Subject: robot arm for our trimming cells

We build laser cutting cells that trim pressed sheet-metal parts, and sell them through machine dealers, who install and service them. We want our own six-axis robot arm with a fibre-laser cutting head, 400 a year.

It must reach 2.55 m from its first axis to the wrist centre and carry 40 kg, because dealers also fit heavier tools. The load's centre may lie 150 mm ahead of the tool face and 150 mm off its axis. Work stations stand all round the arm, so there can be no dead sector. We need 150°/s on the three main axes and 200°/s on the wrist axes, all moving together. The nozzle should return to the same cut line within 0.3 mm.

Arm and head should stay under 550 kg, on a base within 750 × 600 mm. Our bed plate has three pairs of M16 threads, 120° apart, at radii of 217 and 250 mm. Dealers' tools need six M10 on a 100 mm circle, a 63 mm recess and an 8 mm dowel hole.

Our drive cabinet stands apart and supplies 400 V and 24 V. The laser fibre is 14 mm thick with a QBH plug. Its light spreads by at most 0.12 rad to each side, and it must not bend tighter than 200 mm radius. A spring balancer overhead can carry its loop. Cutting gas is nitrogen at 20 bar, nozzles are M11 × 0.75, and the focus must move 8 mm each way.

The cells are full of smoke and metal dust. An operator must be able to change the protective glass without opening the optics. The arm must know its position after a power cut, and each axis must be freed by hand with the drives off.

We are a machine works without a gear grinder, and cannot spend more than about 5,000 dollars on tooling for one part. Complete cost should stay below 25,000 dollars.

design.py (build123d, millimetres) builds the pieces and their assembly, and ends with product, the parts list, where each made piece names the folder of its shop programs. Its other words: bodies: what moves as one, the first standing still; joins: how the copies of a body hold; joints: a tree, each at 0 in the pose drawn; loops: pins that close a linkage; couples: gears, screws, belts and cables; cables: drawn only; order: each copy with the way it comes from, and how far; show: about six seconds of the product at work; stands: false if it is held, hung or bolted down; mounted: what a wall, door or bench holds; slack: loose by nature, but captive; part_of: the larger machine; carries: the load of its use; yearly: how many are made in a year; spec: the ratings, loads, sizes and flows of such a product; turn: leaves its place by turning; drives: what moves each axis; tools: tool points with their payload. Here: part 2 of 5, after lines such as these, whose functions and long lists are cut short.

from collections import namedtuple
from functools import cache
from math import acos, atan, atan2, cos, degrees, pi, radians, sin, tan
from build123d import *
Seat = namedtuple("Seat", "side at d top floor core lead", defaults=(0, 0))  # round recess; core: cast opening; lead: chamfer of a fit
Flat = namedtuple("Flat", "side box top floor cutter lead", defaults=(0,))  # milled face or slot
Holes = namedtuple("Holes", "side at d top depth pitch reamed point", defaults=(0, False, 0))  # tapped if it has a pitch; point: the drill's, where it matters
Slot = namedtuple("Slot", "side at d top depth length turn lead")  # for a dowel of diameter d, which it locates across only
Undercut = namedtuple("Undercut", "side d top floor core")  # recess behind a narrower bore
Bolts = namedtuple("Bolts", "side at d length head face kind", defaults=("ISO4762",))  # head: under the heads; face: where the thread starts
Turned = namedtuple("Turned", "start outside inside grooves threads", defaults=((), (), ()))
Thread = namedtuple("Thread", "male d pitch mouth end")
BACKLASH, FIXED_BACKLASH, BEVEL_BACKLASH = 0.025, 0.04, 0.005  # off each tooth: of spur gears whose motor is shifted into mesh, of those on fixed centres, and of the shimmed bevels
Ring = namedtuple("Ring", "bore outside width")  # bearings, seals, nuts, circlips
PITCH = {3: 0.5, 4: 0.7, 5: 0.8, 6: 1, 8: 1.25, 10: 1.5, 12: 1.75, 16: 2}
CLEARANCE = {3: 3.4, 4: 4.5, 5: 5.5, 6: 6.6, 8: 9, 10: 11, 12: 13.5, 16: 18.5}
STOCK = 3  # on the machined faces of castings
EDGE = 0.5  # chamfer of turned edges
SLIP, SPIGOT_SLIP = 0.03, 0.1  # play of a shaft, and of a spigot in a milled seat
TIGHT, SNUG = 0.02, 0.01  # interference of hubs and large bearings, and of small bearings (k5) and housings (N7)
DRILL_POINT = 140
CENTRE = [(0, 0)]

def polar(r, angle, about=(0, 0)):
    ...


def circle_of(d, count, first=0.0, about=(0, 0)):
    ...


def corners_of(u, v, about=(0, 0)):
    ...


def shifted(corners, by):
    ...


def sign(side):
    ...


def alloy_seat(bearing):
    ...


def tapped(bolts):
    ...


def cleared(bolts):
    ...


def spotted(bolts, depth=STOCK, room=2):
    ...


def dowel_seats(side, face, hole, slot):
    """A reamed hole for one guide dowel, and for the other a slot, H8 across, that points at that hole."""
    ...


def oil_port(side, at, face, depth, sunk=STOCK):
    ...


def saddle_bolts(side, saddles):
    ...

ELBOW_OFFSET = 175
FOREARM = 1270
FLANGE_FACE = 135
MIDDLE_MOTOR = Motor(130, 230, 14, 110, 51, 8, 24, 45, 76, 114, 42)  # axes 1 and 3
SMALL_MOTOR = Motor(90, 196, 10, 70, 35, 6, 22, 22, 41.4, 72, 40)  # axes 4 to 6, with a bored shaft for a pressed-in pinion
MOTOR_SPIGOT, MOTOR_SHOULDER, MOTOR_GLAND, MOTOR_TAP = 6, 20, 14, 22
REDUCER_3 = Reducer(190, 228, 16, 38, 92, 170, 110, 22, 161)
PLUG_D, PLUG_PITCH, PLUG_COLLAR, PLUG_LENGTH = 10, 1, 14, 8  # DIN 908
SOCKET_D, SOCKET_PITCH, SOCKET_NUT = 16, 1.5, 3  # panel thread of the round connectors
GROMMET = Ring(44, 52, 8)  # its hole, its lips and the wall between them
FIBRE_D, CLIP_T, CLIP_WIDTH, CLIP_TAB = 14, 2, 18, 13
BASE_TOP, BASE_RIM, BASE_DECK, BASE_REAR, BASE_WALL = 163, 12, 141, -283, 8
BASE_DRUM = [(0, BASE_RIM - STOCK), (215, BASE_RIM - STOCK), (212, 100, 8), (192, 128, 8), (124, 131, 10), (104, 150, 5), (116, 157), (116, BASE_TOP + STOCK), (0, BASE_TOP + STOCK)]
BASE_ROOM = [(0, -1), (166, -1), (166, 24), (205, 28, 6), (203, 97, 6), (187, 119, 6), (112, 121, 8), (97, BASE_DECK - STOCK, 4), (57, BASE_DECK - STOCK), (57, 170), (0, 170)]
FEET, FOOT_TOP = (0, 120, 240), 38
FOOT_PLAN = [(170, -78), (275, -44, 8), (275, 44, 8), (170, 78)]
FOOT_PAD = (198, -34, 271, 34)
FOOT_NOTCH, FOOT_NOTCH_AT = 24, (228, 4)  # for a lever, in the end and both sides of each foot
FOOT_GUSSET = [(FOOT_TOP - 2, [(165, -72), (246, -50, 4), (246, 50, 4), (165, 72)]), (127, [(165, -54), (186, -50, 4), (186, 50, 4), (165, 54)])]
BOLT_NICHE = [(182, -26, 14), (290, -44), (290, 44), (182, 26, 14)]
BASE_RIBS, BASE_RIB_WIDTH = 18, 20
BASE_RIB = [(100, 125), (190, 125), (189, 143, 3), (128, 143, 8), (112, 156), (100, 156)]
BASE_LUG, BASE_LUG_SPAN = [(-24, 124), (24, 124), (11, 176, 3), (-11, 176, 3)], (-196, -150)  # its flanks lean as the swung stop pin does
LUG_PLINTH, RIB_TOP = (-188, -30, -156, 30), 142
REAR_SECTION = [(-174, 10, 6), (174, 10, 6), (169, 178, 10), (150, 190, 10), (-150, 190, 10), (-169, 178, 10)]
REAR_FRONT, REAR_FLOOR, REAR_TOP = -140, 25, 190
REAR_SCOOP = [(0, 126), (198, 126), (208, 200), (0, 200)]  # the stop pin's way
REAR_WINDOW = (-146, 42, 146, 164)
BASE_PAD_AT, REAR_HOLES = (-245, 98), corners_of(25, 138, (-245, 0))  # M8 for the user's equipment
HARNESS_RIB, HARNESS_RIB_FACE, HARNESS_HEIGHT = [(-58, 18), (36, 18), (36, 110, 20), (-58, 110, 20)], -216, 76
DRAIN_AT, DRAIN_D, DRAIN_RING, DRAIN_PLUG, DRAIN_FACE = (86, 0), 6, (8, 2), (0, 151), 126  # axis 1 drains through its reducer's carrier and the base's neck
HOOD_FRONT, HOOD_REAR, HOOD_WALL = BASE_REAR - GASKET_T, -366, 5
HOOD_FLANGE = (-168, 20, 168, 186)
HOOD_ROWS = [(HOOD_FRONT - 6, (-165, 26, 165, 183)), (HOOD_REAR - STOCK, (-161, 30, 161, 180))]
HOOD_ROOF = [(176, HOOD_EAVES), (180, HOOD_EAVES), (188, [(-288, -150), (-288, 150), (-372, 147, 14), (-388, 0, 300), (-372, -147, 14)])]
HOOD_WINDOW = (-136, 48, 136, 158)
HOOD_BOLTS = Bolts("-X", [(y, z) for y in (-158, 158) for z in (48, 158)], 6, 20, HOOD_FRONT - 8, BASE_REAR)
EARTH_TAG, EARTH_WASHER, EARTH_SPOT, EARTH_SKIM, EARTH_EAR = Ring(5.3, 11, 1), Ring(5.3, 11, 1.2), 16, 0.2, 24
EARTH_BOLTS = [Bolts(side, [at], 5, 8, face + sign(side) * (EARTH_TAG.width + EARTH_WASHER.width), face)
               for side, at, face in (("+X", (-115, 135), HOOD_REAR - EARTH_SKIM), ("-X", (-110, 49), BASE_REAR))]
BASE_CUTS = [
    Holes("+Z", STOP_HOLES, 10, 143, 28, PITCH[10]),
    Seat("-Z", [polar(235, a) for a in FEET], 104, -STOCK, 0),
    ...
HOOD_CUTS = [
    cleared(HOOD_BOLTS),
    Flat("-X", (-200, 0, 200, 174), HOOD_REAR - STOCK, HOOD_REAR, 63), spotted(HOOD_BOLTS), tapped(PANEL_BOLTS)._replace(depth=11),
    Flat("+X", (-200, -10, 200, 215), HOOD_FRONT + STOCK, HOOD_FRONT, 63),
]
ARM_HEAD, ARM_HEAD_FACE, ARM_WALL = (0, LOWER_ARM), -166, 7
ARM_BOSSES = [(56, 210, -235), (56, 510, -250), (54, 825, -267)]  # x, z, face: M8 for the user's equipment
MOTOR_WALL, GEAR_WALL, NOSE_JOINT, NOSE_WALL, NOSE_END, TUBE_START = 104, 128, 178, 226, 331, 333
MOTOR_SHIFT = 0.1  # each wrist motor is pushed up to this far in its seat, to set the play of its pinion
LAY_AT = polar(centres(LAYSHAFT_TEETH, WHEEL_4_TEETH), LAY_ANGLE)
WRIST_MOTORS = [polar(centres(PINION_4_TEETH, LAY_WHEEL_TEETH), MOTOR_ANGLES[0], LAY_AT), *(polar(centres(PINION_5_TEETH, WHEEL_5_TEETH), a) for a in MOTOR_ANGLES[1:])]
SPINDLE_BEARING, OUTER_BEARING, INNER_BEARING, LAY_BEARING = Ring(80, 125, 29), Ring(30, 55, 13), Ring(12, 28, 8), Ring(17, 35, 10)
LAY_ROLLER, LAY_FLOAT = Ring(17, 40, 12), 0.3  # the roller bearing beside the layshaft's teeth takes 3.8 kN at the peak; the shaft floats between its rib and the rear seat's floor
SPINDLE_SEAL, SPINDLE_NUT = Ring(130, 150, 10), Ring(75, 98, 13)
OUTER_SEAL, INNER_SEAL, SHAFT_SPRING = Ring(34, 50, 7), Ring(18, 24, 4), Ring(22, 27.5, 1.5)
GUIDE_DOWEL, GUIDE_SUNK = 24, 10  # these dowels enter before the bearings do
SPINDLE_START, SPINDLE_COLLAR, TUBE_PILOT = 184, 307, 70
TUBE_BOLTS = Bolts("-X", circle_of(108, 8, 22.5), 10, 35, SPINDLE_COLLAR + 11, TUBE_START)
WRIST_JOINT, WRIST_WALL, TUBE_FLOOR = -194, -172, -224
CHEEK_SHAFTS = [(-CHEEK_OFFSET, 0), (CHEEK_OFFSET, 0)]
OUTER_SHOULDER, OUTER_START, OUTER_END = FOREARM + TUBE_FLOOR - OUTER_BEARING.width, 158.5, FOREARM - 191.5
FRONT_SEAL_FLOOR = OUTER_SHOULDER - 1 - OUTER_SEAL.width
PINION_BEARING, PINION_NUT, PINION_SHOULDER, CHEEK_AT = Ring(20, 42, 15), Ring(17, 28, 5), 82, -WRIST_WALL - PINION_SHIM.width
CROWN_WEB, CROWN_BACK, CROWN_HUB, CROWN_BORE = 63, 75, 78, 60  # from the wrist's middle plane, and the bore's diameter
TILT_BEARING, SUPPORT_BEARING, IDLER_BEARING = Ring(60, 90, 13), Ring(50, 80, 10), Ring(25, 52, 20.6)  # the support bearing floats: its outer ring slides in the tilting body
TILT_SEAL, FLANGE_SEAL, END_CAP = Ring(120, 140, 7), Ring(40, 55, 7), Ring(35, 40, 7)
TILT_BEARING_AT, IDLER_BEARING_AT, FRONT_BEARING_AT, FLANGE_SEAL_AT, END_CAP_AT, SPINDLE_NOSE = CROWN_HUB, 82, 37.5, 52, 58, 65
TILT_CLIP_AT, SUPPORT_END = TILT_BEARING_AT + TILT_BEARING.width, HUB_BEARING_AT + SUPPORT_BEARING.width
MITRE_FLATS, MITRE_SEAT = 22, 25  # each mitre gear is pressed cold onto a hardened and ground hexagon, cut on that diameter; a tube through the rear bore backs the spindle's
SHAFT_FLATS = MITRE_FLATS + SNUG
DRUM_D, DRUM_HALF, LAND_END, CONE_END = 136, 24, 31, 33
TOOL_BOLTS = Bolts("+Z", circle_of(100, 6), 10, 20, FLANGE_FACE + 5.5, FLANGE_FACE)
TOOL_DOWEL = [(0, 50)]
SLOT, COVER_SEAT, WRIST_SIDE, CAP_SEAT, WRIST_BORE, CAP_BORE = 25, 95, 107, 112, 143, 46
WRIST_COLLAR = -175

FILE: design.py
WRIST_HAUNCH = [(WRIST_COLLAR, 84, 44), (-167, 84, 40), (-150, 76, 30)]  # x, half width, half height: it walls the gear room in, and blends the flange into the cheeks
CAST_WALL, SEAL_FLOOR = WRIST_WALL - 2, SLOT + TILT_SEAL.width
WRIST_PAD, WRIST_PAD_FACE = (-132, -62, -106, 62), 82
WRIST_RIB = [(70, (-112, -30, -74, 30)), (WRIST_PAD_FACE - 0.5, (-112, -22, -74, 22))]  # from the pad to the support cheek, over the pinion's bore
CHEEK_DIMPLE, CHEEK_DIMPLE_FLOOR = (-12, -64, 12, -52), 106
GEAR_PAD, GEAR_PAD_FACE, GEAR_PAD_HOLE = [(WRIST_COLLAR - 2, 6), (-122, 6, 4), (-122, -44, 12), (-80, -44), (-80, 12), (WRIST_COLLAR - 2, 12)], -82, [(-108, -32)]
WRIST_CROSS_HOLES, WRIST_PLUGS, WRIST_FITTING_HOLE = [(-148, -47), (-148, 47)], [(-119, 46), (-119, -34)], [(-119, 24), (-119, -51)]
SYNC_PADS = [(-60, -50, -44, 50, 101), (38, -48, 54, 48, 91)]
WRIST_BOLTS = Bolts("+X", corners_of(14, 72), 8, 35, WRIST_COLLAR, WRIST_JOINT)
CORNER_BOLTS = Bolts("-X", corners_of(65, 63), 8, 50, WRIST_JOINT - 32, WRIST_JOINT)  # turned round, since the cheeks stand in a straight driver's way
WRIST_SCREW_WAY = [(0, WRIST_COLLAR), (7.5, WRIST_COLLAR), (7.5, WRIST_COLLAR + 48), (0, WRIST_COLLAR + 70)]
WRIST_DOWELS = [(40, 68), (-40, -68)]
KEEPER, KEEPER_HOLES, KEEPER_EAR = Ring(36, 50, 3), [(0, -28), (0, 28)], 13  # it presses the shim onto the cups of a pinion's bearings
KEEPER_BOLTS = Bolts("-X", [p for at in CHEEK_SHAFTS for p in shifted(KEEPER_HOLES, at)], 5, 12, WRIST_WALL - KEEPER.width, WRIST_WALL, "ISO7380")
WRIST_COVER = Turned(CROWN_BACK + 0.5, [(WRIST_BORE - SPIGOT_SLIP, COVER_SEAT), (175, WRIST_SIDE)], [(82, TILT_BEARING_AT), (TILT_BEARING.outside - SNUG, 90), (94, 101.7), (101, 103), (125, WRIST_SIDE)],
                     [(140, 86, 88.7)], [Thread(False, 94, 1.5, 101.7, 93)])
COVER_RING, CAP_RING = (139, 2), (96, 2)
COVER_BOLTS = Bolts("-Y", circle_of(157, 8), 6, 16, -COVER_SEAT - 5.5, -COVER_SEAT)
WRIST_COVER_CUTS = [f(COVER_BOLTS._replace(side="+Z", head=-COVER_BOLTS.head, face=COVER_SEAT)) for f in (lambda b: spotted(b, 6.5, 1), cleared)]
BEARING_CAP = Turned(TILT_CLIP_AT, [(89, 94), (94, 103.3), (124, WRIST_SIDE)], [(82, 101), (0, WRIST_SIDE - 1), (44, WRIST_SIDE)], [(91.5, 100.3, 103.3)], [Thread(True, 94, 1.5, 94, 100.3)])
BEARING_CAP_CUTS = [Holes("+Z", circle_of(110, 2), 5, WRIST_SIDE, 5)]
SUPPORT_CAP = Turned(105, [(CAP_BORE + 0.06, CAP_SEAT), (86, 115), ((86, 80), 117)])
WRIST_CUTS = [
    *[Holes(side, WRIST_CROSS_HOLES, 9, sign(side) * 74, 76) for side in ("+Y", "-Y")], Holes("-Y", GEAR_PAD_HOLE, 6, GEAR_PAD_FACE, 9, PITCH[6]),
    Seat("-Y", CENTRE, 176, -WRIST_SIDE, -COVER_SEAT, 136), Seat("-Y", CENTRE, WRIST_BORE, -COVER_SEAT, -SEAL_FLOOR, 132, 1), Seat("-Y", CENTRE, TILT_SEAL.outside, -SEAL_FLOOR, -SLOT + 2, 132, EDGE),
    Undercut("-Y", DRUM_D + 1, SLOT - 2, 37, 132), Undercut("-Y", TILT_SEAL.outside, SLOT - 2, SEAL_FLOOR, DRUM_D + 1), Undercut("-Y", TILT_SEAL.outside + 0.6, SLOT - 2, SLOT + 1, TILT_SEAL.outside),
    Seat("-Y", CENTRE, IDLER_BEARING.outside - SNUG, 80, IDLER_BEARING_AT + IDLER_BEARING.width, 40, 0.5), tapped(COVER_BOLTS),
    Flat("-Y", (WRIST_JOINT - 66, -116, WRIST_JOINT, 116), -84, 85, 63),
    Seat("+Y", CENTRE, 110, CAP_SEAT + STOCK, CAP_SEAT, 40), Seat("+Y", CENTRE, CAP_BORE, CAP_SEAT, 101, 40, 0.5),
    *oil_port("+Y", WRIST_PLUGS, WRIST_PAD_FACE - 1, 30), Holes("+Y", WRIST_FITTING_HOLE, 6, WRIST_PAD_FACE, 14, PITCH[6]),
    Holes("-X", WRIST_BOLTS.at, CLEARANCE[8], WRIST_JOINT, 22), tapped(CORNER_BOLTS)._replace(depth=22),
    *[Seat("-X", at, d, CAST_WALL, WRIST_WALL, core) for at, d, core in ((CHEEK_SHAFTS, KEEPER.outside + 2, 30), (KEEPER_BOLTS.at, KEEPER_EAR + 5, 0), (CENTRE, 34, 0))],
    Seat("-X", CHEEK_SHAFTS, 36, WRIST_WALL, -58), Seat("-X", CHEEK_SHAFTS, PINION_BEARING.outside - SNUG, WRIST_WALL, -PINION_SHOULDER, 36, 0.5),
    Seat("-X", CENTRE, 22, WRIST_WALL, -150), Seat("-X", CENTRE, INNER_BEARING.outside + SNUG, WRIST_WALL, WRIST_WALL + INNER_BEARING.width + SHAFT_SPRING.width, 22, 0.5),
    tapped(KEEPER_BOLTS), *dowel_seats("-X", WRIST_JOINT, *WRIST_DOWELS),
]

# ---------------------------------------------------------------- forearm tube
TUBE_END = FOREARM + WRIST_JOINT
TUBE_SHELL = [(0, TUBE_START - STOCK), (85, TUBE_START - STOCK), (79, 364, 16), (57, 386, 20), (51, 1012), (0, 1012)]
TUBE_ROOM = [(0, 320), (32, 320), (32, 346), (42, 352, 4), (42, 376, 6), (49, 396, 20), (43, 998, 10), (22, 1020), (22, 1060), (0, 1060)]
TUBE_FLARE = [(984, 34, 0.52), (1014, 26, 0.66), (1040, 8, 1), (TUBE_END + STOCK, 8, 1)]  # x, corner radius, share of the wrist flange
TUBE_PANEL = [(33, (384, -37, 1044, 37)), (57.5, (404, -21, 1040, 21))]  # it runs out into the flare
TUBE_FLATS = [(550, 53, 595, 60), (825, 50.5, 870, 60)]  # on top, for the clamps of the user's hoses
SHAFT_KEEPER, SHAFT_KEEPER_PAD, SHAFT_KEEPER_FACE = Ring(49, 64, 3), 86, FOREARM + TUBE_FLOOR  # it holds the outer shaft's locating bearing on its shoulder
SHAFT_KEEPER_SEAT = SHAFT_KEEPER_FACE - 0.1  # the outer ring stands proud of it, so that the keeper clamps the ring
SHAFT_KEEPER_BOLTS = Bolts("+X", [(0, -36), (0, 36)], 5, 12, SHAFT_KEEPER_FACE + SHAFT_KEEPER.width, SHAFT_KEEPER_SEAT, "ISO7380")
TUBE_CUTS = [
    Holes("+X", CORNER_BOLTS.at, CLEARANCE[8], TUBE_END + STOCK, 38),
    Seat("-X", CENTRE, 180, TUBE_START - STOCK, TUBE_START, 64), Seat("-X", CENTRE, TUBE_PILOT, TUBE_START, TUBE_START + 5, 64, 0.5), tapped(TUBE_BOLTS),
    *[Flat("+X", (-120, z, 120, z + 90), TUBE_END + STOCK, TUBE_END, 63) for z in (-88, -2)],
    Seat("+X", CENTRE, SHAFT_KEEPER_PAD + 4, SHAFT_KEEPER_FACE + STOCK, SHAFT_KEEPER_SEAT, 44), tapped(SHAFT_KEEPER_BOLTS),
    Seat("+X", CENTRE, OUTER_BEARING.outside - TIGHT, SHAFT_KEEPER_SEAT, OUTER_SHOULDER, 44, 0.5), Seat("+X", CENTRE, OUTER_SEAL.outside, OUTER_SHOULDER, FRONT_SEAL_FLOOR, 44, 0.5),
    tapped(WRIST_BOLTS)._replace(top=TUBE_END), Holes("+X", WRIST_DOWELS, 6, TUBE_END, GUIDE_SUNK, reamed=True),
]

# ---------------------------------------------------------------- elbow housing, its cover and the gearbox nose
AXIS_4 = (0, ELBOW_OFFSET)
ELBOW_WALL, ELBOW_COVER_WALL, ELBOW_SEAM, SEAM_GAP = 7, 5, 95, 1
ELBOW_ROWS = [(-92, 110, 302, -142, -108), (-82, 121, 317, -158, -121), (-62, 128, 332, -173, -127), (30, 130, 332, -181, -127), (120, 130, 325, -179, -122), (186, 128, 312, -171, -114), (199, 125, 305, -165, -110), (208, 120, 295, -157, -105), (213, 114, 283, -146, -98)]  # y, front, top, rear, bottom
BULGE_ROWS = [(196, [(92, -104, 14), (92, 158, 8), (-166, 112, 30), (-88, -104, 34)]), (236, [(40, -96, 14), (40, 116, 8), (-156, 98, 30), (-84, -96, 34)]), (249, [(10, -72, 14), (10, 98, 8), (-136, 88, 26), (-74, -72, 30)])]
COVER_PLAN = [(-260, -60), (-100, -60), (ELBOW_SEAM, 172), (ELBOW_SEAM, 300), (-260, 300)]
ELBOW_SEAT, MOTOR_3_FACE = ARM_HEAD_FACE + REDUCER_3.flange_to, -26
ELBOW_RING = [(0, ELBOW_SEAT - STOCK), (115, ELBOW_SEAT - STOCK), (116, -90), (106, -64, 8), (90, -44, 8), (88, MOTOR_3_FACE + STOCK), (0, MOTOR_3_FACE + STOCK)]
RING_ROOM = [(0, -140), (92, -140), (92, -68, 4), (74, -52, 6), (52, -50), (52, 0), (0, 0)]
# A deck and a thickened side wall, both of this outline, carry the forearm's side loads from the gearbox to the reducer's ring
ELBOW_WEB, ELBOW_WEB_SPANS = [(50, -70), (130, -70), (130, 250), (0, 86)], ((-43, -29), (ELBOW_ROWS[0][0], -76))
LUG_FROM, LUG_TO, LUG_FACE = 10, 62, -140  # the lug's front flank meets its damper just past the range of axis 3, before the wrist can reach the frame
ELBOW_LUG = [polar(r, a) + (5,) for r, a in ((120, LUG_FROM), (168, LUG_FROM), (174, 40), (168, LUG_TO), (120, LUG_TO), (128, 40))]
LUG_ROOT, LUG_ROOT_FACE = [polar(r, a) for r, a in ((108, LUG_FROM), (144, LUG_FROM), (144, LUG_TO), (108, LUG_TO))], -106  # it joins the lug to the ring, at the bottom of their gap
LUG_RIBS, LUG_RIB_FACE = [(80, 140, 146, 154), (156, 62, 170, 116)], -126  # they tie the lug to the gearbox
FRONT_RIB = [(123, (90, 66, 186, 88)), (140, (90, 72, 170, 82))]  # under the gearbox
GEARBOX_OUTLINE = [(-128, -66, 30), (-128, 62, 30), (-72, 146, 20), (184, 132, 24), (212, 108, 14), (212, -42, 30), (22, -143, 40), (-76, -122, 30)]
GEARBOX_ROOT = [(-88, -66, 30), (-88, 62, 30), (-66, 148, 20), (180, 132, 24), (208, 108, 14), (208, -42, 30), (22, -143, 40), (-66, -122, 30)]
NOSE_FRONT = [(-98, -42, 40), (-98, 42, 40), (-50, 100, 40), (150, 96, 14), (170, 76, 14), (170, -30, 30), (20, -104, 40), (-52, -92, 40)]
GEARBOX_ROOM = [(-105, -48, 60), (-105, 48, 60), (-55, 108, 50), (30, 118, 60), (165, 102, 24), (182, 60, 40), (182, -14, 30), (95, -74, 60), (20, -108, 60), (-52, -98, 60)]
NOSE_ROOM = [(-104, -46, 60), (-104, 46, 60), (-52, 100, 50), (26, 107, 60), (160, 100, 24), (176, 60, 40), (176, -10, 30), (92, -68, 60), (18, -107, 60), (-50, -97, 60)]
NOSE_ROOM_ROWS = (198, NOSE_WALL - 3)  # the gearbox's room has narrowed to the nose's before the screws' niches, and ends in a chamfer
NOSE_CONE = [(0, 230), (107, 230), (86, NOSE_END + STOCK), (0, NOSE_END + STOCK)]
NOSE_BLEND = [(244, [(50, -78, 10), (166, -26, 20), (166, 72, 20), (50, 86, 10)]), (262, [(50, -56, 5), (94, -24, 10), (94, 24, 10), (50, 56, 5)])]  # from the cone to the layshaft's side
NOSE_CORE = [(0, 220), (57, 220), (57, 282), (60, 282), (60, 310), (68, 310), (68, 340), (0, 340)]
NOSE_BOLTS = Bolts("+X", [(-62, 122), (20, 129), (111, 122), (196, 92), (194, -22), (111, -80), (22, -121), (-66, -106), (-115, -54), (-115, 53)], 10, 40, 200, NOSE_JOINT)
NOSE_NICHE, NOSE_NICHE_TURNS = [(-9.3, -6.8, 9), (24, -20), (24, 20), (-9.3, 6.8, 9)], (118, 87, 87, 20, -30, -62, -82, -118, -158, 162)
NOSE_DOWELS = [(-117, 0), (197, 36)]
NOSE_PLUGS, NOSE_PLUG_FACE = [(77, 104), (137, 98)], 244
JACK_PLUG, JACK_NICHE = (-35, 126), [(-66, 116), (-25, 116, 9), (-18, 160), (-80, 160)]  # it shuts the thread by which the nose is pushed off its dowels
BRACKET_FACE, BRACKET_T = 270, 6
BRACKET_OUTLINE = [(-80, -102, 4), (0, -102, 4), (25, -130, 4), (25, -158, 4), (-50, -182, 4), (-80, -182, 4)]
BRACKET_BOLTS = Bolts("+X", [(-11, -113), (-40, -111)], 6, 16, BRACKET_FACE + BRACKET_T, BRACKET_FACE, "ISO7380")
BRACKET_SADDLE, BRACKET_HOLES = ((-66, -142), BRACKET_FACE, 90), [(-46, -132), (-50, -150), (8, -148)]
BRACKET_CUTS = [Holes("+Z", saddle_bolts("-X", [BRACKET_SADDLE])[0].at, 6, BRACKET_T, BRACKET_T + 2, PITCH[6])]
GLAND_FACE, GLAND_PLATE, GLAND_WINDOW, GLAND_AT = 147, (-10, -66, 148, 14), (4, -54, 132, 2), (34, -26)
USER_SOCKETS = [(82, -34), (114, -20)]
GLAND_BOLTS = Bolts("+X", corners_of(71, 32, (69, -26)), 6, 20, GLAND_FACE + GROMMET.width, GLAND_FACE, "ISO7380")
BREAKOUT, BREAKOUT_BOLTS = (18, -46, 71, -6), Bolts("-X", [(65, -39), (65, -13)], 4, 40, GLAND_FACE - 33, GLAND_FACE)  # where the harness branches
GLAND_CUTS = [Holes("+Z", GLAND_BOLTS.at, CLEARANCE[6], GROMMET.width, GROMMET.width + 1), Holes("+Z", USER_SOCKETS, SOCKET_D, GROMMET.width, GROMMET.width + 3, SOCKET_PITCH),
              Holes("+Z", BREAKOUT_BOLTS.at, 4, GROMMET.width, GROMMET.width + 2, PITCH[4])]
ELBOW_BOSSES, SIDE_BOSSES = [(-65, 270), (65, 270), (-65, 190)], [(112, 272), (112, 192)]
ELBOW_PLAQUE, ELBOW_PLAQUE_FACE = (0, 145), -93.5
FIBRE_CLIPS = [((-ARM_BOSSES[1][0], ARM_BOSSES[1][1]), ARM_BOSSES[1][2], -70), (ARM_BOSSES[2][:2], ARM_BOSSES[2][2], 0), (ELBOW_BOSSES[1], -96, -40)]  # screw, face, turn
CLIP_BOLTS = [Bolts("-Y", [at], 8, 12, face - CLIP_T, face) for at, face, _ in FIBRE_CLIPS]
CASE_3_BOLTS = Bolts("-Y", circle_of(210, 16, 11.25), 8, 40, ARM_HEAD_FACE + REDUCER_3.flange_from, ELBOW_SEAT)
MOTOR_3_BOLTS = Bolts("+Y", corners_of(MIDDLE_MOTOR.pitch, MIDDLE_MOTOR.pitch), 8, 30, MOTOR_3_FACE + MIDDLE_MOTOR.flange, MOTOR_3_FACE)
WRIST_MOTOR_BOLTS = Bolts("-X", [p for at in WRIST_MOTORS for p in corners_of(SMALL_MOTOR.pitch, SMALL_MOTOR.pitch, at)], 6, 20, MOTOR_WALL - SMALL_MOTOR.flange, MOTOR_WALL)
LID_SLANT = Pos(ELBOW_SEAM, 199) * Rot(0, 0, -30)  # the side screws lean out of their grooves, toward a straight driver
LID_BOLTS = [Bolts("-X", [(0, z) for z in (262, 160, 82, -80)], 6, 20, -10, 0), Bolts("-X", [(-42, 115), (-42, 172)], 6, 20, -168, -158)]
LID_GROOVES = [(201, z) for _, z in LID_BOLTS[0].at]
ELBOW_FILL, ELBOW_FILL_FACE, ELBOW_DRAIN, ELBOW_DRAIN_FACE = (-66, 32), 124, (0, -66), -125  # the plugs of axis 3; the upper one sets the oil level
ELBOW_PLUGS = [("+X", ELBOW_FILL, ELBOW_FILL_FACE), ("-Z", ELBOW_DRAIN, ELBOW_DRAIN_FACE)]


def from_axis_3(cut):
    """A feature laid out about axis 4, in the elbow housing's coordinates."""
    return cut._replace(at=[(y, z + ELBOW_OFFSET) for y, z in cut.at])


ELBOW_CUTS = [
    Holes("-Y", ELBOW_BOSSES, 8, -96, 24, PITCH[8]), Holes("+X", GLAND_BOLTS.at, 6 - PITCH[6], GLAND_FACE + STOCK, 42),
    Seat("-Y", CENTRE, 236, ELBOW_SEAT - STOCK, ELBOW_SEAT, 184), Seat("-Y", CENTRE, REDUCER_3.body, ELBOW_SEAT, ARM_HEAD_FACE + REDUCER_3.length + 1, 184, 1), tapped(CASE_3_BOLTS),
    Seat("+Y", CENTRE, 184, MOTOR_3_FACE + STOCK, MOTOR_3_FACE, 104), Seat("+Y", CENTRE, MIDDLE_MOTOR.pilot + SPIGOT_SLIP, MOTOR_3_FACE, MOTOR_3_FACE - MOTOR_SPIGOT - 1, 104, 1), tapped(MOTOR_3_BOLTS),
    Holes("+Y", SIDE_BOSSES, 8, 216, 10, PITCH[8]),
    *[Flat("-X", (y - 49, z + ELBOW_OFFSET - 49, y + 49, z + ELBOW_OFFSET + 47), top, MOTOR_WALL, 50) for (y, z), top in zip(WRIST_MOTORS, (ELBOW_SEAM, MOTOR_WALL - STOCK, MOTOR_WALL - STOCK))],
    tapped(LID_BOLTS[1]),
    Seat("+X", [ELBOW_FILL], PLUG_COLLAR + 3, ELBOW_FILL_FACE + STOCK, ELBOW_FILL_FACE), Flat("-Y", (-22, ELBOW_DRAIN_FACE - 22, 22, ELBOW_DRAIN_FACE), -80, -56, 20),
    *[cut for side, at, face in ELBOW_PLUGS for cut in (Holes(side, [at], PLUG_D, face, 12, PLUG_PITCH), Holes(side, [at], 8.5, face, 48))],
    *map(from_axis_3, [
        Seat("-X", WRIST_MOTORS, 30, MOTOR_WALL, GEAR_WALL + 2), Seat("-X", WRIST_MOTORS, SMALL_MOTOR.pilot + 2 * MOTOR_SHIFT, MOTOR_WALL, MOTOR_WALL + MOTOR_SPIGOT + 1, 30, 1), tapped(WRIST_MOTOR_BOLTS)]),
    Flat("+X", (-165, 25, 250, 335), NOSE_JOINT + STOCK, NOSE_JOINT, 63),
    *map(from_axis_3, [
        Seat("+X", CENTRE, 22, GEAR_WALL, GEAR_WALL - 10), Seat("+X", CENTRE, INNER_BEARING.outside + SNUG, GEAR_WALL, GEAR_WALL - INNER_BEARING.width, 22, 0.5),
        Seat("+X", [LAY_AT], 30, GEAR_WALL, GEAR_WALL - 12), Seat("+X", [LAY_AT], LAY_BEARING.outside + SNUG, GEAR_WALL, GEAR_WALL - LAY_BEARING.width - LAY_FLOAT, 30, 0.5),
        tapped(NOSE_BOLTS), Holes("+X", NOSE_DOWELS, 6, NOSE_JOINT, GUIDE_SUNK, reamed=True)]),
    Flat("+X", (-50, -80, 190, 22), GLAND_FACE + STOCK, GLAND_FACE, 63), tapped(GLAND_BOLTS),
]
ELBOW_COVER_CUTS = [cleared(LID_BOLTS[1])]
NOSE_CUTS = [
    Holes("+X", NOSE_PLUGS, PLUG_D - PLUG_PITCH, NOSE_PLUG_FACE + STOCK, 26),
    Flat("-X", (-165, -152, 250, 152), NOSE_JOINT - STOCK, NOSE_JOINT, 63),
    Seat("-X", CENTRE, alloy_seat(SPINDLE_BEARING), NOSE_WALL, NOSE_WALL + SPINDLE_BEARING.width, 114, 1),
    Seat("-X", [LAY_AT], 30, NOSE_WALL, NOSE_WALL + LAY_ROLLER.width + 1), Seat("-X", [LAY_AT], alloy_seat(LAY_ROLLER), NOSE_WALL, NOSE_WALL + LAY_ROLLER.width, 30, 0.5),
    Holes("-X", NOSE_BOLTS.at, CLEARANCE[10], NOSE_JOINT, 27), *dowel_seats("-X", NOSE_JOINT, *NOSE_DOWELS[::-1]),
    Seat("+X", CENTRE, 180, NOSE_END + STOCK, NOSE_END, 130), Seat("+X", CENTRE, SPINDLE_SEAL.outside, NOSE_END, NOSE_END - SPINDLE_SEAL.width, 136, 1),
    Seat("+X", CENTRE, 136, 311, SPINDLE_COLLAR - 1, 120), Seat("+X", CENTRE, alloy_seat(SPINDLE_BEARING), SPINDLE_COLLAR - 1, SPINDLE_COLLAR - SPINDLE_BEARING.width, 114, 1),
    Seat("+X", BRACKET_BOLTS.at, 20, BRACKET_FACE + STOCK, BRACKET_FACE), tapped(BRACKET_BOLTS),
    *oil_port("+X", NOSE_PLUGS, NOSE_PLUG_FACE, 21), *oil_port("+X", [JACK_PLUG], NOSE_BOLTS.head, 24), spotted(NOSE_BOLTS),
]

# ---------------------------------------------------------------- cutting head; z from the nozzle's tip, x away from the tool flange
BEAM_OFFSET, HEAD_MOUNT, BARREL_FLAT, STOP_RING_HALF = 75, 360, -36, 11
BODY_FOOT, BODY_TOP, BARREL_TOP, CAP_TOP = 105, 265, 455, 510
BODY_OUTLINE = [(65, 48, 3), (51, 62, 3), (-51, 62, 3), (-65, 48, 3), (-65, -48, 3), (-51, -62, 3), (51, -62, 3), (65, -48, 3)]
BODY_FRONT, BODY_SIDE = BODY_OUTLINE[0][0], BODY_OUTLINE[1][1]
WINDOW_D, WINDOW_T, CONE_RING, APERTURE = 37, 7, (33, 2.5), 30
WINDOW_RING = Ring(31, WINDOW_D + 0.3, 2.5)  # at its fitted height: it is pressed in behind the glass, slides on the slot's floor, and is spread by the gas
DRAWERS, DRAWER_SLOT, DRAWER_T = (131, 175), (62, 18), 17.8
DRAWER_SEAL_T = 2  # as squeezed: the drawer's far end stops on the slot's floor
DRAWER_BACK, DRAWER_FRONT, DRAWER_MOUTH = BODY_FRONT + DRAWER_SEAL_T, (-44, -5, 44, DRAWER_T + 5), (-32, -1, 32, DRAWER_SLOT[1] + 1)  # the front's back face and outline, and the seal's opening round the slot
LENS_D, LENS_CLEAR, LENS_EDGE, LENS_RING, SILICA = 50, 44, 4, (45, 2.5), 1.45  # plano-convex, with a flat rim; the glass's index at 1070 nm
FOCUSING, COLLIMATING, FOCUS_AT, FIBRE_END = 200, 100, -1, 537  # focal lengths, and the two points that they join


def lens_curve(focal):
    return (SILICA - 1) * focal


def lens_thickness(focal):
    return LENS_EDGE + lens_curve(focal) - (lens_curve(focal) ** 2 - (LENS_CLEAR / 2) ** 2) ** 0.5


def back_focus(focal):
    """From a lens's flat face to its focal point."""
    return focal - lens_thickness(focal) / SILICA


WINDOW_SHIFT = len(DRAWERS) * WINDOW_T * (1 - 1 / SILICA)  # the protective windows push the focus out

LENS_SEATS = round(FOCUS_AT + WINDOW_SHIFT + back_focus(FOCUSING), 1), round(FIBRE_END - back_focus(COLLIMATING) - LENS_EDGE, 1)
LENS_CLAMPS = [z + LENS_EDGE + 0.8 * LENS_RING[1] for z in LENS_SEATS]
DRAWER_OUTLINE = [(-24, -22, 4), (BODY_FRONT - 9, -22), (BODY_FRONT - 9, -17, 4.2), (DRAWER_BACK, -17, 4.2), (DRAWER_BACK, -30), (78, -30), (78, 30), (DRAWER_BACK, 30), (DRAWER_BACK, 17, 4.2), (BODY_FRONT - 9, 17, 4.2), (BODY_FRONT - 9, 22), (-24, 22, 4)]
WINDOW_SEAT = DRAWER_SLOT[1] - WINDOW_T - WINDOW_RING.width  # the seat lies above the glass, and the ring on the side of the gas
DRAWER_BOLTS = Bolts("+X", [(-38, 9), (38, 9)], 4, 25, 80, BODY_FRONT)
DRAWER_CUTS = [Seat("+Z", CENTRE, APERTURE, DRAWER_T, -1), Seat("+Z", CENTRE, WINDOW_D + 0.2, DRAWER_T, WINDOW_SEAT, APERTURE), cleared(DRAWER_BOLTS)]
BARREL_BOLTS = Bolts("-Z", corners_of(24, 39), 6, 60, BODY_TOP - 48, BODY_TOP)
CAP_BOLTS = Bolts("+Z", circle_of(84, 4, 45), 6, 60, BARREL_TOP + 48, BARREL_TOP)
PLATE_BOLTS = Bolts("-Z", corners_of(38, 20), 5, 35, BODY_FOOT - 25, BODY_FOOT)
MOUNT_BOLTS = Bolts("+X", corners_of(33, 23, (0, HEAD_MOUNT)), 6, 80, BARREL_FLAT + 66, BARREL_FLAT)
ADAPTER_DISC, ADAPTER_TOP, ADAPTER_BLOCK = FLANGE_FACE + 16, FLANGE_FACE + BEAM_OFFSET + BARREL_FLAT, (-41, -34, 41, 34)
HEAD_ADAPTER = Turned(FLANGE_FACE - 6, [(63 - SPIGOT_SLIP, FLANGE_FACE), (125, ADAPTER_TOP)])
ADAPTER_CUTS = [Flat("+Z", (-56, -STOP_RING_HALF - 1, 56, STOP_RING_HALF + 1), ADAPTER_TOP, ADAPTER_DISC, 20), spotted(TOOL_BOLTS, 10.5, 1), cleared(TOOL_BOLTS), Holes("+Z", TOOL_DOWEL, 8, ADAPTER_DISC, 17, reamed=True),
                tapped(MOUNT_BOLTS)._replace(side="+Z", at=[(y, z - HEAD_MOUNT) for y, z in MOUNT_BOLTS.at], top=ADAPTER_TOP)]
STOP_RING = Turned(HEAD_MOUNT - STOP_RING_HALF, [(117, HEAD_MOUNT + STOP_RING_HALF)], [(110, HEAD_MOUNT + STOP_RING_HALF)])
HEAD_BARREL = Turned(LENS_CLAMPS[0], [(LENS_D + 0.2 - SLIP, BODY_TOP), (109.5, STOP_RING.start - 2), ((109.5, 110.06), STOP_RING.start), (110.06, HEAD_MOUNT + STOP_RING_HALF), (114, BARREL_TOP)], [(44, LENS_SEATS[1]), (LENS_D + 0.2, BARREL_TOP)])
BARREL_CUTS = [*[Flat("-X", (-70, z - 11.1, 70, z + 11.1), -57, BARREL_FLAT, 20) for _, z in MOUNT_BOLTS.at[1:3]], Holes("-X", MOUNT_BOLTS.at, CLEARANCE[6], BARREL_FLAT, 70), spotted(MOUNT_BOLTS, 20, 1), tapped(BARREL_BOLTS), tapped(CAP_BOLTS)]
# The fibre's socket slides 2.5 each way in the cap, on the focus ring: a turn of the ring moves the focus by 4, and a mark by 0.5. A screw in the socket's keyway locks it
FOCUS_D, FOCUS_PITCH, FOCUS_RING_TOP, SOCKET_STEM, SOCKET_TOP, SOCKET_RING, RECEIVER_TOP, BAYONET_AT = 36, 1, 520, 30, 534, (26, 2), 572, 562
FIBRE_BOLT = Bolts("-X", [(0, 499)], 5, 40, -53.5, -52.5)
HEAD_CAP = Turned(LENS_CLAMPS[1], [(LENS_D + 0.2 - SLIP, BARREL_TOP), (160, 474), (105, CAP_TOP)], [(44, 478), (SOCKET_STEM, CAP_TOP)])
HEAD_CAP_CUTS = [spotted(CAP_BOLTS, 7, 1), cleared(CAP_BOLTS)._replace(depth=CAP_BOLTS.head - BARREL_TOP + 1), Holes("+Z", circle_of(140, 8, 22.5), 6.6, 474, 20), Holes("-X", FIBRE_BOLT.at, CLEARANCE[5], FIBRE_BOLT.face, 25), tapped(FIBRE_BOLT)._replace(depth=40)]
FIBRE_SOCKET = Turned(482, [(SOCKET_STEM - SLIP, CAP_TOP + 2.5), (FOCUS_D, SOCKET_TOP)], [(18, SOCKET_TOP)], [(26.8, 485, 487.7)], [Thread(True, FOCUS_D, FOCUS_PITCH, SOCKET_TOP, CAP_TOP + 2.5)])
FIBRE_SOCKET_CUTS = [Flat("-X", (-3, 493.5, 3, 504.5), -SOCKET_STEM / 2 - 0.5, FIBRE_BOLT.head + FIBRE_BOLT.length, 6)]
FOCUS_RING = Turned(CAP_TOP, [(68, FOCUS_RING_TOP)], [(FOCUS_D, FOCUS_RING_TOP)], threads=[Thread(False, FOCUS_D, FOCUS_PITCH, FOCUS_RING_TOP, CAP_TOP)])
FOCUS_RING_CUTS = [Holes("+Z", circle_of(62, 8), 2, FOCUS_RING_TOP, 1)]
FIBRE_RECEIVER = Turned(FOCUS_RING_TOP + 3, [(56, 556), (46, RECEIVER_TOP)], [(FOCUS_D, SOCKET_TOP), (16, FIBRE_END), (24, RECEIVER_TOP)], threads=[Thread(False, FOCUS_D, FOCUS_PITCH, FOCUS_RING_TOP + 3, SOCKET_TOP)])  # QBH
RECEIVER_FLUTES, RECEIVER_FLUTE, RECEIVER_GRIP = circle_of(60, 12), 7, (530, 556)  # the grip of its locking sleeve
FIBRE_PLUG = Turned(FIBRE_END, [(24 - SLIP, RECEIVER_TOP + 2), (32, 640), ((32, 24), 680), ((24, FIBRE_D + 2), 760)])  # its tail limits the bend
# The cone hangs by its flange in the plate, against the gas; four screws shift it 1 each way onto the beam, and lock it.
PLATE_D, CONE_D, CONE_FLANGE, CONE_LEDGE, CONE_TOP, TIP_RING = 106, 66, 74, 99, BODY_FOOT - 0.1, (16, 2)
CENTRING_PLATE = Turned(72, [(PLATE_D, BODY_FOOT)], [(CONE_D + 2, CONE_LEDGE), (CONE_FLANGE + 2, BODY_FOOT)])
CENTRING_BOLTS, SET_BOLTS = ([Bolts(way + axis, [(0, 86)], 6, length, sign(way) * (CONE_D / 2 + length), sign(way) * PLATE_D / 2, kind) for way in "+-"] for axis, length, kind in (("X", 50, "ISO4762"), ("Y", 16, "ISO4026")))
KEY_HOLES = Holes("-Z", BARREL_BOLTS.at, 7, CENTRING_PLATE.start, BODY_FOOT - CENTRING_PLATE.start + 1)  # the head is split at its lens with the nozzle left centred
CENTRING_CUTS = [spotted(PLATE_BOLTS, 8, 1.5), cleared(PLATE_BOLTS), KEY_HOLES, *[cut for b in CENTRING_BOLTS + SET_BOLTS for cut in (Holes(b.side, b.at, CLEARANCE[b.d], b.face, 8), tapped(b)._replace(depth=22))]]
SENSOR_CONE = Turned(22, [(36, 33), ((46, CONE_D), 50), (CONE_D, CONE_LEDGE), (CONE_FLANGE, CONE_TOP)], [(20, 23.6), (14, 60), (APERTURE, BODY_FOOT - 2), (38, CONE_TOP)], [(34, 31, 33)], [Thread(True, 36, 1, 22, 31)])
LEAD_AT, LEAD_OUT = (0, -13), 54  # the way of the gap sensor's lead
SENSOR_CONE_CUTS = [Holes("-Z", [LEAD_AT], 3, SENSOR_CONE.start, LEAD_OUT + 1 - SENSOR_CONE.start), Holes("-Y", [(0, LEAD_OUT)], 4, -CONE_D / 2, CONE_D / 2 + LEAD_AT[1] + 1)]
LOCK_RING = Turned(14, [((34, 42), 21), (42, 31)], [(26, 17), (36, 31)], threads=[Thread(False, 36, 1, 31, 20)])
INSULATOR = Turned(12, [(25.6, 17), (31, 22)], [(11, 22)], threads=[Thread(False, 11, 0.75, 12, 22)])
NOZZLE = Turned(0, [((7, 25), 9), (25, 12), (11, 19)], [(2, 4), ((2, 7), 5.5), (7, 19)], [(9.8, 12, 13.5)], [Thread(True, 11, 0.75, 19, 13.5)])
PORT_D, PORT_PITCH = 9.728, 0.907  # G1/8
GAS_PORT, WATER_PORTS, SENSOR_PORT = (0, 120), (-42, 240), (48, -46)  # gas and water
BODY_CUTS = [
    Seat("+Z", CENTRE, APERTURE, BODY_TOP, BODY_FOOT - 1), Seat("+Z", CENTRE, LENS_D + 0.2, BODY_TOP, LENS_SEATS[0], APERTURE, 0.5),
    Holes("+Z", [SENSOR_PORT], SOCKET_D, BODY_TOP, 12, SOCKET_PITCH), Holes("+Z", BARREL_BOLTS.at, CLEARANCE[6], BODY_TOP, 52),
    spotted(BARREL_BOLTS, BARREL_BOLTS.head - BODY_FOOT, 1), tapped(PLATE_BOLTS), Holes("+Z", [SENSOR_PORT], 8, BODY_TOP, 82), Holes("-Z", [SENSOR_PORT], 8, BODY_FOOT, 82),
    *[Flat("+X", (-DRAWER_SLOT[0] / 2, z, DRAWER_SLOT[0] / 2, z + DRAWER_SLOT[1]), BODY_FRONT, -24, 16, 1) for z in DRAWERS],
    tapped(DRAWER_BOLTS)._replace(at=[(y, z + up) for z in DRAWERS for y, up in DRAWER_BOLTS.at]),
    Holes("-Y", [GAS_PORT, WATER_PORTS], PORT_D, -BODY_SIDE, 9, PORT_PITCH), Holes("-Y", [GAS_PORT], 6, -BODY_SIDE, 52), Holes("-Y", [WATER_PORTS], 6, -BODY_SIDE, 24),
    Holes("-X", [WATER_PORTS], PORT_D, -BODY_FRONT, 9, PORT_PITCH), Holes("-X", [WATER_PORTS], 5, -BODY_FRONT, 23),
]

# ================================================================ sketches and features
AXES = {"X": Vector(1, 0, 0), "Y": Vector(0, 1, 0), "Z": Vector(0, 0, 1)}
CUT = Mode.SUBTRACT


def across(axis, at):
    """The sketch plane across an axis."""
    return {"X": Plane.YZ.offset(at), "Y": Plane.XZ.offset(-at), "Z": Plane.XY.offset(at)}[axis[-1]]


def point(axis, at, uv=(0, 0)):
    return across(axis, at).from_local_coords(tuple(uv))


def facing(side, at=0.0, uv=(0, 0), turn=0.0):
    """The place of a round piece whose own z points to that side."""
    return Plane(point(side, at, uv), across(side, 0).x_dir, AXES[side[1]] * sign(side)).location * Rot(0, 0, turn)


def outline(corners):
    """A polygon; corners with a third number are rounded."""
    runs = []
    for before, corner, after in zip([corners[-1], *corners], corners, [*corners[1:], corners[0]]):
        here = Vector(corner[:2])
        if len(corner) == 2:
            runs.append([here])
            continue
        back, on = (Vector(before[:2]) - here).normalized(), (Vector(after[:2]) - here).normalized()
        half, r = acos(back.dot(on)) / 2, corner[2]
        runs.append([here + back * (r / tan(half)), here + (back + on).normalized() * (r / sin(half) - r), here + on * (r / tan(half))])
    edges = []
    for run, following in zip(runs, [*runs[1:], runs[0]]):
        edges += [Edge.make_three_point_arc(*run)] if len(run) == 3 else []
        edges.append(Edge.make_line(run[-1], following[0]))
    return Face(Wire(edges))


def box_corners(box, r=0):
    u0, v0, u1, v1 = box
    return [(u, v, r) if r else (u, v) for u, v in ((u0, v0), (u1, v0), (u1, v1), (u0, v1))]


def square(half, about=(0, 0), high=None):
    return about[0] - half, about[1] - (high or half), about[0] + half, about[1] + (high or half)


def inset(corners, by):
    """The same polygon, drawn in all round."""
    points = [Vector(c[:2]) for c in corners]
    way = 1 if sum(a.cross(b).Z for a, b in zip(points, [*points[1:], points[0]])) > 0 else -1
    moved = []
    for before, here, after, corner in zip([points[-1], *points], points, [*points[1:], points[0]], corners):
        m, n = (Vector(0, 0, way).cross(v).normalized() for v in (here - before, after - here))
        new = here + (m + n) * (by / (1 + m.dot(n)))
        moved.append((new.X, new.Y, *(max(r - by, 3) for r in corner[2:])))
    return moved


def turned_by(corners, angle):
    c, s = cos(radians(angle)), sin(radians(angle))
    return [(u * c - v * s, u * s + v * c, *r) for u, v, *r in corners]


def octagon(u0, v0, u1, v1, du, dv, r):
    return [(u1, v1 - dv, r), (u1 - du, v1, r), (u0 + du, v1, r), (u0, v1 - dv, r), (u0, v0 + dv, r), (u0 + du, v0, r), (u1 - du, v0, r), (u1, v0 + dv, r)]


def extruded(axis, start, end, *polygons, mode=Mode.ADD):
    extrude([across(axis, start) * outline(p) for p in polygons], abs(end - start), AXES[axis[-1]] * (1 if end > start else -1), mode=mode)


def lofted(axis, rows, mode=Mode.ADD):
    return loft([across(axis, at) * outline(corners) for at, corners in rows], ruled=True, mode=mode)


def turned_at(axis, profile, at):
    """A profile of (radius, place along the axis), turned about that axis at each point."""
    with BuildPart(mode=Mode.PRIVATE) as body:
        revolve(Plane.XZ * outline(profile), Axis.Z)
    return [facing("+" + axis[-1], 0, uv) * body.part for uv in at]


def revolved(axis, profile, at=CENTRE, mode=Mode.ADD):
    add(turned_at(axis, profile, at), mode=mode)


def bosses(axis, d, start, end, at=CENTRE, mode=Mode.ADD):
    with Locations(*[facing("+" + axis[-1], (start + end) / 2, uv) for uv in at]):
        Cylinder(d / 2, abs(end - start), mode=mode)


def drill_size(holes):
    return round((holes.d - holes.pitch - 0.2 * holes.reamed) * 20) / 20


def drill_depth(holes):
    return holes.depth + 2 * holes.pitch + holes.reamed


def swept_by(cut):
    """The solids that the cutters of a seat, a flat, a slot or some holes sweep."""
    up = sign(cut.side)
    if isinstance(cut, Flat):
        u0, v0, u1, v1 = cut.box
        with BuildSketch(across(cut.side, cut.floor), mode=Mode.PRIVATE) as field:
            with Locations(((u0 + u1) / 2, (v0 + v1) / 2)):
                if min(u1 - u0, v1 - v0) > cut.cutter:
                    RectangleRounded(u1 - u0, v1 - v0, cut.cutter / 2)
                else:
                    SlotOverall(max(u1 - u0, v1 - v0), cut.cutter, rotation=90 * (v1 - v0 > u1 - u0))
        solids = [extrude(field.sketch, abs(cut.top - cut.floor) + 0.5, AXES[cut.side[1]] * up, mode=Mode.PRIVATE)]
        if cut.lead:
            mouth = box_corners(cut.box, cut.cutter / 2)
            solids.append(lofted(cut.side, [(cut.top - up * (cut.lead + 0.5), inset(mouth, 0.5)), (cut.top + up * 0.5, inset(mouth, -cut.lead - 0.5))], Mode.PRIVATE))
        return solids
    if isinstance(cut, Slot):
        with BuildSketch(across(cut.side, cut.top - up * cut.lead), mode=Mode.PRIVATE) as slot:
            with Locations(cut.at):
                SlotOverall(cut.length, cut.d, rotation=cut.turn)
        out = AXES[cut.side[1]] * up
        return [extrude(slot.sketch, cut.depth - cut.lead, -out, mode=Mode.PRIVATE), extrude(slot.sketch, cut.lead + 0.5, out, taper=-45, mode=Mode.PRIVATE)]
    if isinstance(cut, Undercut):
        return turned_at(cut.side, box_corners((0, cut.top, cut.d / 2, cut.floor)), CENTRE)
    if isinstance(cut, Seat):
        r, over = cut.d / 2, cut.top + up * 0.5
        mouth = [(r + cut.lead + 0.5, over), (r, cut.top - up * cut.lead)] if cut.lead else [(r, over)]
        return turned_at(cut.side, [(0, over), *mouth, (r, cut.floor), (0, cut.floor)], cut.at)
    r, core, over, end = cut.d / 2, drill_size(cut) / 2, cut.top + up * STOCK, cut.top - up * drill_depth(cut)
    step = [(r, cut.top - up * cut.depth), (core, cut.top - up * cut.depth)] if core < r else []
    return turned_at(cut.side, [(0, over), (r, over), *step, (core, end), (0, end - up * core / tan(radians((cut.point or DRILL_POINT) / 2)))], cut.at)


def machined(cuts):
    """Takes seats, flats and holes out of the part that is being built."""
    add([solid for cut in cuts for solid in swept_by(cut)], mode=CUT)


def contour(start, steps):
    """(radius, z) along the outside or the inside of a round piece."""
    points = []
    for d, end in steps:
        first, last = d if isinstance(d, tuple) else (d, d)
        points += [p for p in ((first / 2, start), (last / 2, end)) if p not in points[-1:]]
        start = end
    return points


def section(piece):
    """The half section of a round piece, outside and inside, with its square edges chamfered."""
    outside = contour(piece.start, piece.outside)
    loop = outside + contour(piece.start, piece.inside or [(0, outside[-1][1])])[::-1]
    sides = [], []
    for k, (before, here, after) in enumerate(zip([loop[-1], *loop], loop, [*loop[1:], loop[0]])):
        a, b = Vector(here) - Vector(before), Vector(after) - Vector(here)
        edge = here[0] > 0 and min(a.length, b.length) > 2.4 * EDGE and a.normalized().cross(b.normalized()).Z > 0.99
        ends = [Vector(here) - a.normalized() * EDGE, Vector(here) + b.normalized() * EDGE] if edge else [Vector(here)]
        sides[k >= len(outside)].extend((round(p.X, 4), round(p.Y, 4)) for p in ends)
    return sides[0], sides[1][::-1]


def lathed(piece):
    """Revolves a round piece about z, and cuts its bores and grooves."""
    outside, inside = section(piece)
    revolved("Z", [(0, outside[0][1]), *outside, (0, outside[-1][1])])
    bore = []
    for r, z in [*inside, (0, 0)]:
        if r:
            bore.append((r, z))
        elif bore:
            revolved("Z", [(0, bore[0][1]), *bore, (0, bore[-1][1])], mode=CUT)
            bore = []
    for d, start, end in piece.grooves:
        revolved("Z", box_corners((d / 2, start, d / 2 + 4, end)), mode=CUT)


def tooth_angle(module, count, shift, thin, r):
    """Half the angle that an involute tooth of 20 degrees takes up at radius r."""
    pressure = radians(20)
    at = acos(min(1, module * count / 2 * cos(pressure) / r))
    return (module * (pi / 2 + 2 * shift * tan(pressure)) - thin) / (module * count) + tan(pressure) - pressure - tan(at) + at


def tooth_gap(module, count, shift, thin):
    """The gap between two teeth, lying on +x."""
    root, top = module * (count / 2 - 1.25 + shift), module * (count / 2 + 1.1 + shift)
    foot = max(root, module * count / 2 * cos(radians(20)))
    radii = [root] * (foot > root) + [foot, 0.6 * foot + 0.4 * top, top]
    left = [Vector(polar(r, 180 / count - tooth_angle(module, count, shift, thin, r) * 180 / pi)) for r in radii]
    right = [Vector(p.X, -p.Y) for p in left]
    with BuildSketch(mode=Mode.PRIVATE) as gap:
        with BuildLine():
            ThreePointArc(*left[-3:])
            ThreePointArc(*right[-3:])
            Polyline(*left[-3::-1], *right[:-2])
            Polyline(left[-1], (top + module, 0), right[-1])
        make_face()
    return gap.face()


def hobbed(teeth):
    gap = tooth_gap(teeth.module, teeth.count, teeth.shift, teeth.thin)
    run_out = EDGE * (teeth.count > 30)  # the hob runs clear of a wheel's faces
    way = extrude(Pos(0, 0, teeth.start - run_out) * gap, teeth.end - teeth.start + 2 * run_out, AXES["Z"], mode=Mode.PRIVATE)
    with PolarLocations(0, teeth.count, 180 / teeth.count):
        add(way, mode=CUT)


def keyway_top(key):
    return key.shaft / 2 - key.sunk + key.height + 0.3


def broached(piece, key):
    extruded("Z", piece.start, piece.outside[-1][1], box_corners((0, -key.width / 2, keyway_top(key), key.width / 2)), mode=CUT)


def six_flats(across_flats):
    return circle_of(across_flats / cos(radians(30)), 6)


def flatted(start, end):
    """Mills the hexagon for a mitre gear on a shaft."""
    with BuildSketch(Plane.XY.offset(start), mode=Mode.PRIVATE) as rim:
        Circle(MITRE_SEAT)
        Polygon(*six_flats(SHAFT_FLATS), mode=CUT)
    extrude(rim.sketch, end - start, mode=CUT)


def bevel_teeth(gear, front, back):
    """A toothed cone with its apex at the origin; front and back: the rest of its half section."""
    cone, r = atan(gear.count / gear.mate), gear.module * gear.count / 2
    toe = 1 - gear.face * sin(cone) / r
    top, root = ((r + h * cos(cone), r / tan(cone) - h * sin(cone)) for h in (gear.module * (1 + gear.shift), gear.module * (gear.shift - 1.5)))
    revolved("Z", [*front, (root[0] * toe, root[1] * toe), (top[0] * toe, top[1] * toe), top, root, *back])
    back_cone = Plane((0, 0, r / sin(cone) / cos(cone)), (cos(cone), 0, -sin(cone)), (sin(cone), 0, cos(cone)))
    heel = back_cone * tooth_gap(gear.module, gear.count / cos(cone), gear.shift, BEVEL_BACKLASH)
    gap = Solid.make_loft([heel.transform_geometry(Matrix([[k, 0, 0, 0], [0, k, 0, 0], [0, 0, k, 0]])).outer_wire() for k in (toe - 0.03, 1.03)], True)
    with PolarLocations(0, gear.count, 180 / gear.count):
        add(gap, mode=CUT)


# ================================================================ castings
@cache
def base_casting():
    with BuildPart() as rear:
        extruded("X", BASE_REAR - STOCK, REAR_FRONT, REAR_SECTION)
        revolved("Z", REAR_SCOOP, mode=CUT)
    with BuildPart() as room:
        extruded("X", BASE_REAR + 20, REAR_FRONT - BASE_WALL, [(y, max(z, REAR_FLOOR), r) for y, z, r in inset(REAR_SECTION, BASE_WALL)])
        revolved("Z", [(r and r + BASE_WALL, z - BASE_WALL) for r, z in REAR_SCOOP], mode=CUT)
        extruded("X", BASE_REAR - 10, BASE_REAR + 24, box_corners(REAR_WINDOW, 12))
        revolved("Z", BASE_ROOM)
        bosses("Z", 18, REAR_TOP - 22, REAR_TOP, [BASE_PAD_AT, *REAR_HOLES], CUT)
        extruded("Z", 20, 135, *[turned_by(inset(BOLT_NICHE, -BASE_WALL - 2), a) for a in FEET], mode=CUT)
    with BuildPart() as rib:
        extruded("Y", -BASE_RIB_WIDTH / 2, BASE_RIB_WIDTH / 2, BASE_RIB)
    with BuildPart() as foot:
        lofted("Z", [(BASE_RIM - 2, FOOT_PLAN), (FOOT_TOP - 4, inset(FOOT_PLAN, 0.5)), (FOOT_TOP, inset(FOOT_PLAN, 2.5))])
        lofted("Z", FOOT_GUSSET)
        extruded("Z", -STOCK, BASE_RIM, box_corners(FOOT_PAD, 8))
        bosses("X", FOOT_NOTCH, FOOT_PAD[2] - 6, FOOT_PAD[2] + 10, [(0, FOOT_NOTCH_AT[1])], CUT)
        for way in (1, -1):
            bosses("Y", FOOT_NOTCH, way * (FOOT_PAD[3] - 6), way * FOOT_PLAN[-1][1], [FOOT_NOTCH_AT], CUT)
    with BuildPart() as base:
        revolved("Z", BASE_DRUM)
        add(rear.part)
        with PolarLocations(0, len(FEET)):
            add(foot.part)
        with PolarLocations(0, BASE_RIBS, 180 / BASE_RIBS):
            add(rib.part)
        extruded("Z", 124, RIB_TOP, box_corners(LUG_PLINTH, 3))
        extruded("X", *BASE_LUG_SPAN, BASE_LUG)
        extruded("X", 98, DRAIN_FACE + 2, [(-10, 125), (10, 125), (10, BASE_TOP - 2, 6), (-10, BASE_TOP - 2, 6)])
        extruded("Z", FOOT_TOP, 150, *[turned_by(BOLT_NICHE, a) for a in FEET], mode=CUT)
        add(room.part, mode=CUT)
        extruded("X", HARNESS_RIB_FACE, HARNESS_RIB_FACE + GROMMET.width, HARNESS_RIB)
        bosses("X", EARTH_EAR, BASE_REAR - STOCK, BASE_REAR + 16, EARTH_BOLTS[1].at)
        bosses("X", GROMMET.bore, HARNESS_RIB_FACE, HARNESS_RIB_FACE + GROMMET.width, [(0, HARNESS_HEIGHT)], CUT)
    return base.part


def make_base():
    with BuildPart() as base:
        add(base_casting())
        machined(BASE_CUTS)
    return base.part


@cache
def base_cover_casting():
    grooves = [box_corners((min(y * 0.95, y * 1.2), z - 9, max(y * 0.95, y * 1.2), z + 9), 7) for y, z in HOOD_BOLTS.at]
    with BuildPart() as room:
        lofted("X", [(HOOD_FRONT + 5, inset(box_corners(HOOD_ROWS[0][1], 12), HOOD_WALL)), (HOOD_REAR + 8, inset(box_corners(HOOD_ROWS[1][1], 12), HOOD_WALL))])
        extruded("X", HOOD_FRONT + 6, HOOD_REAR, *[inset(g, -HOOD_WALL) for g in grooves], mode=CUT)
        extruded("X", HOOD_REAR + 10, HOOD_REAR - 5, box_corners(HOOD_WINDOW, 8))
    with BuildPart() as cover:
        extruded("X", HOOD_FRONT + STOCK, HOOD_BOLTS.head - 1, box_corners(HOOD_FLANGE, 14))
        lofted("X", [(x, box_corners(box, 12)) for x, box in HOOD_ROWS])
        lofted("Z", HOOD_ROOF)
        extruded("X", HOOD_BOLTS.head - 1, HOOD_REAR - 5, *grooves, mode=CUT)
        add(room.part, mode=CUT)
    return cover.part


def make_base_cover():
    with BuildPart() as cover:
        add(base_cover_casting())
        machined(HOOD_CUTS)
    return cover.part
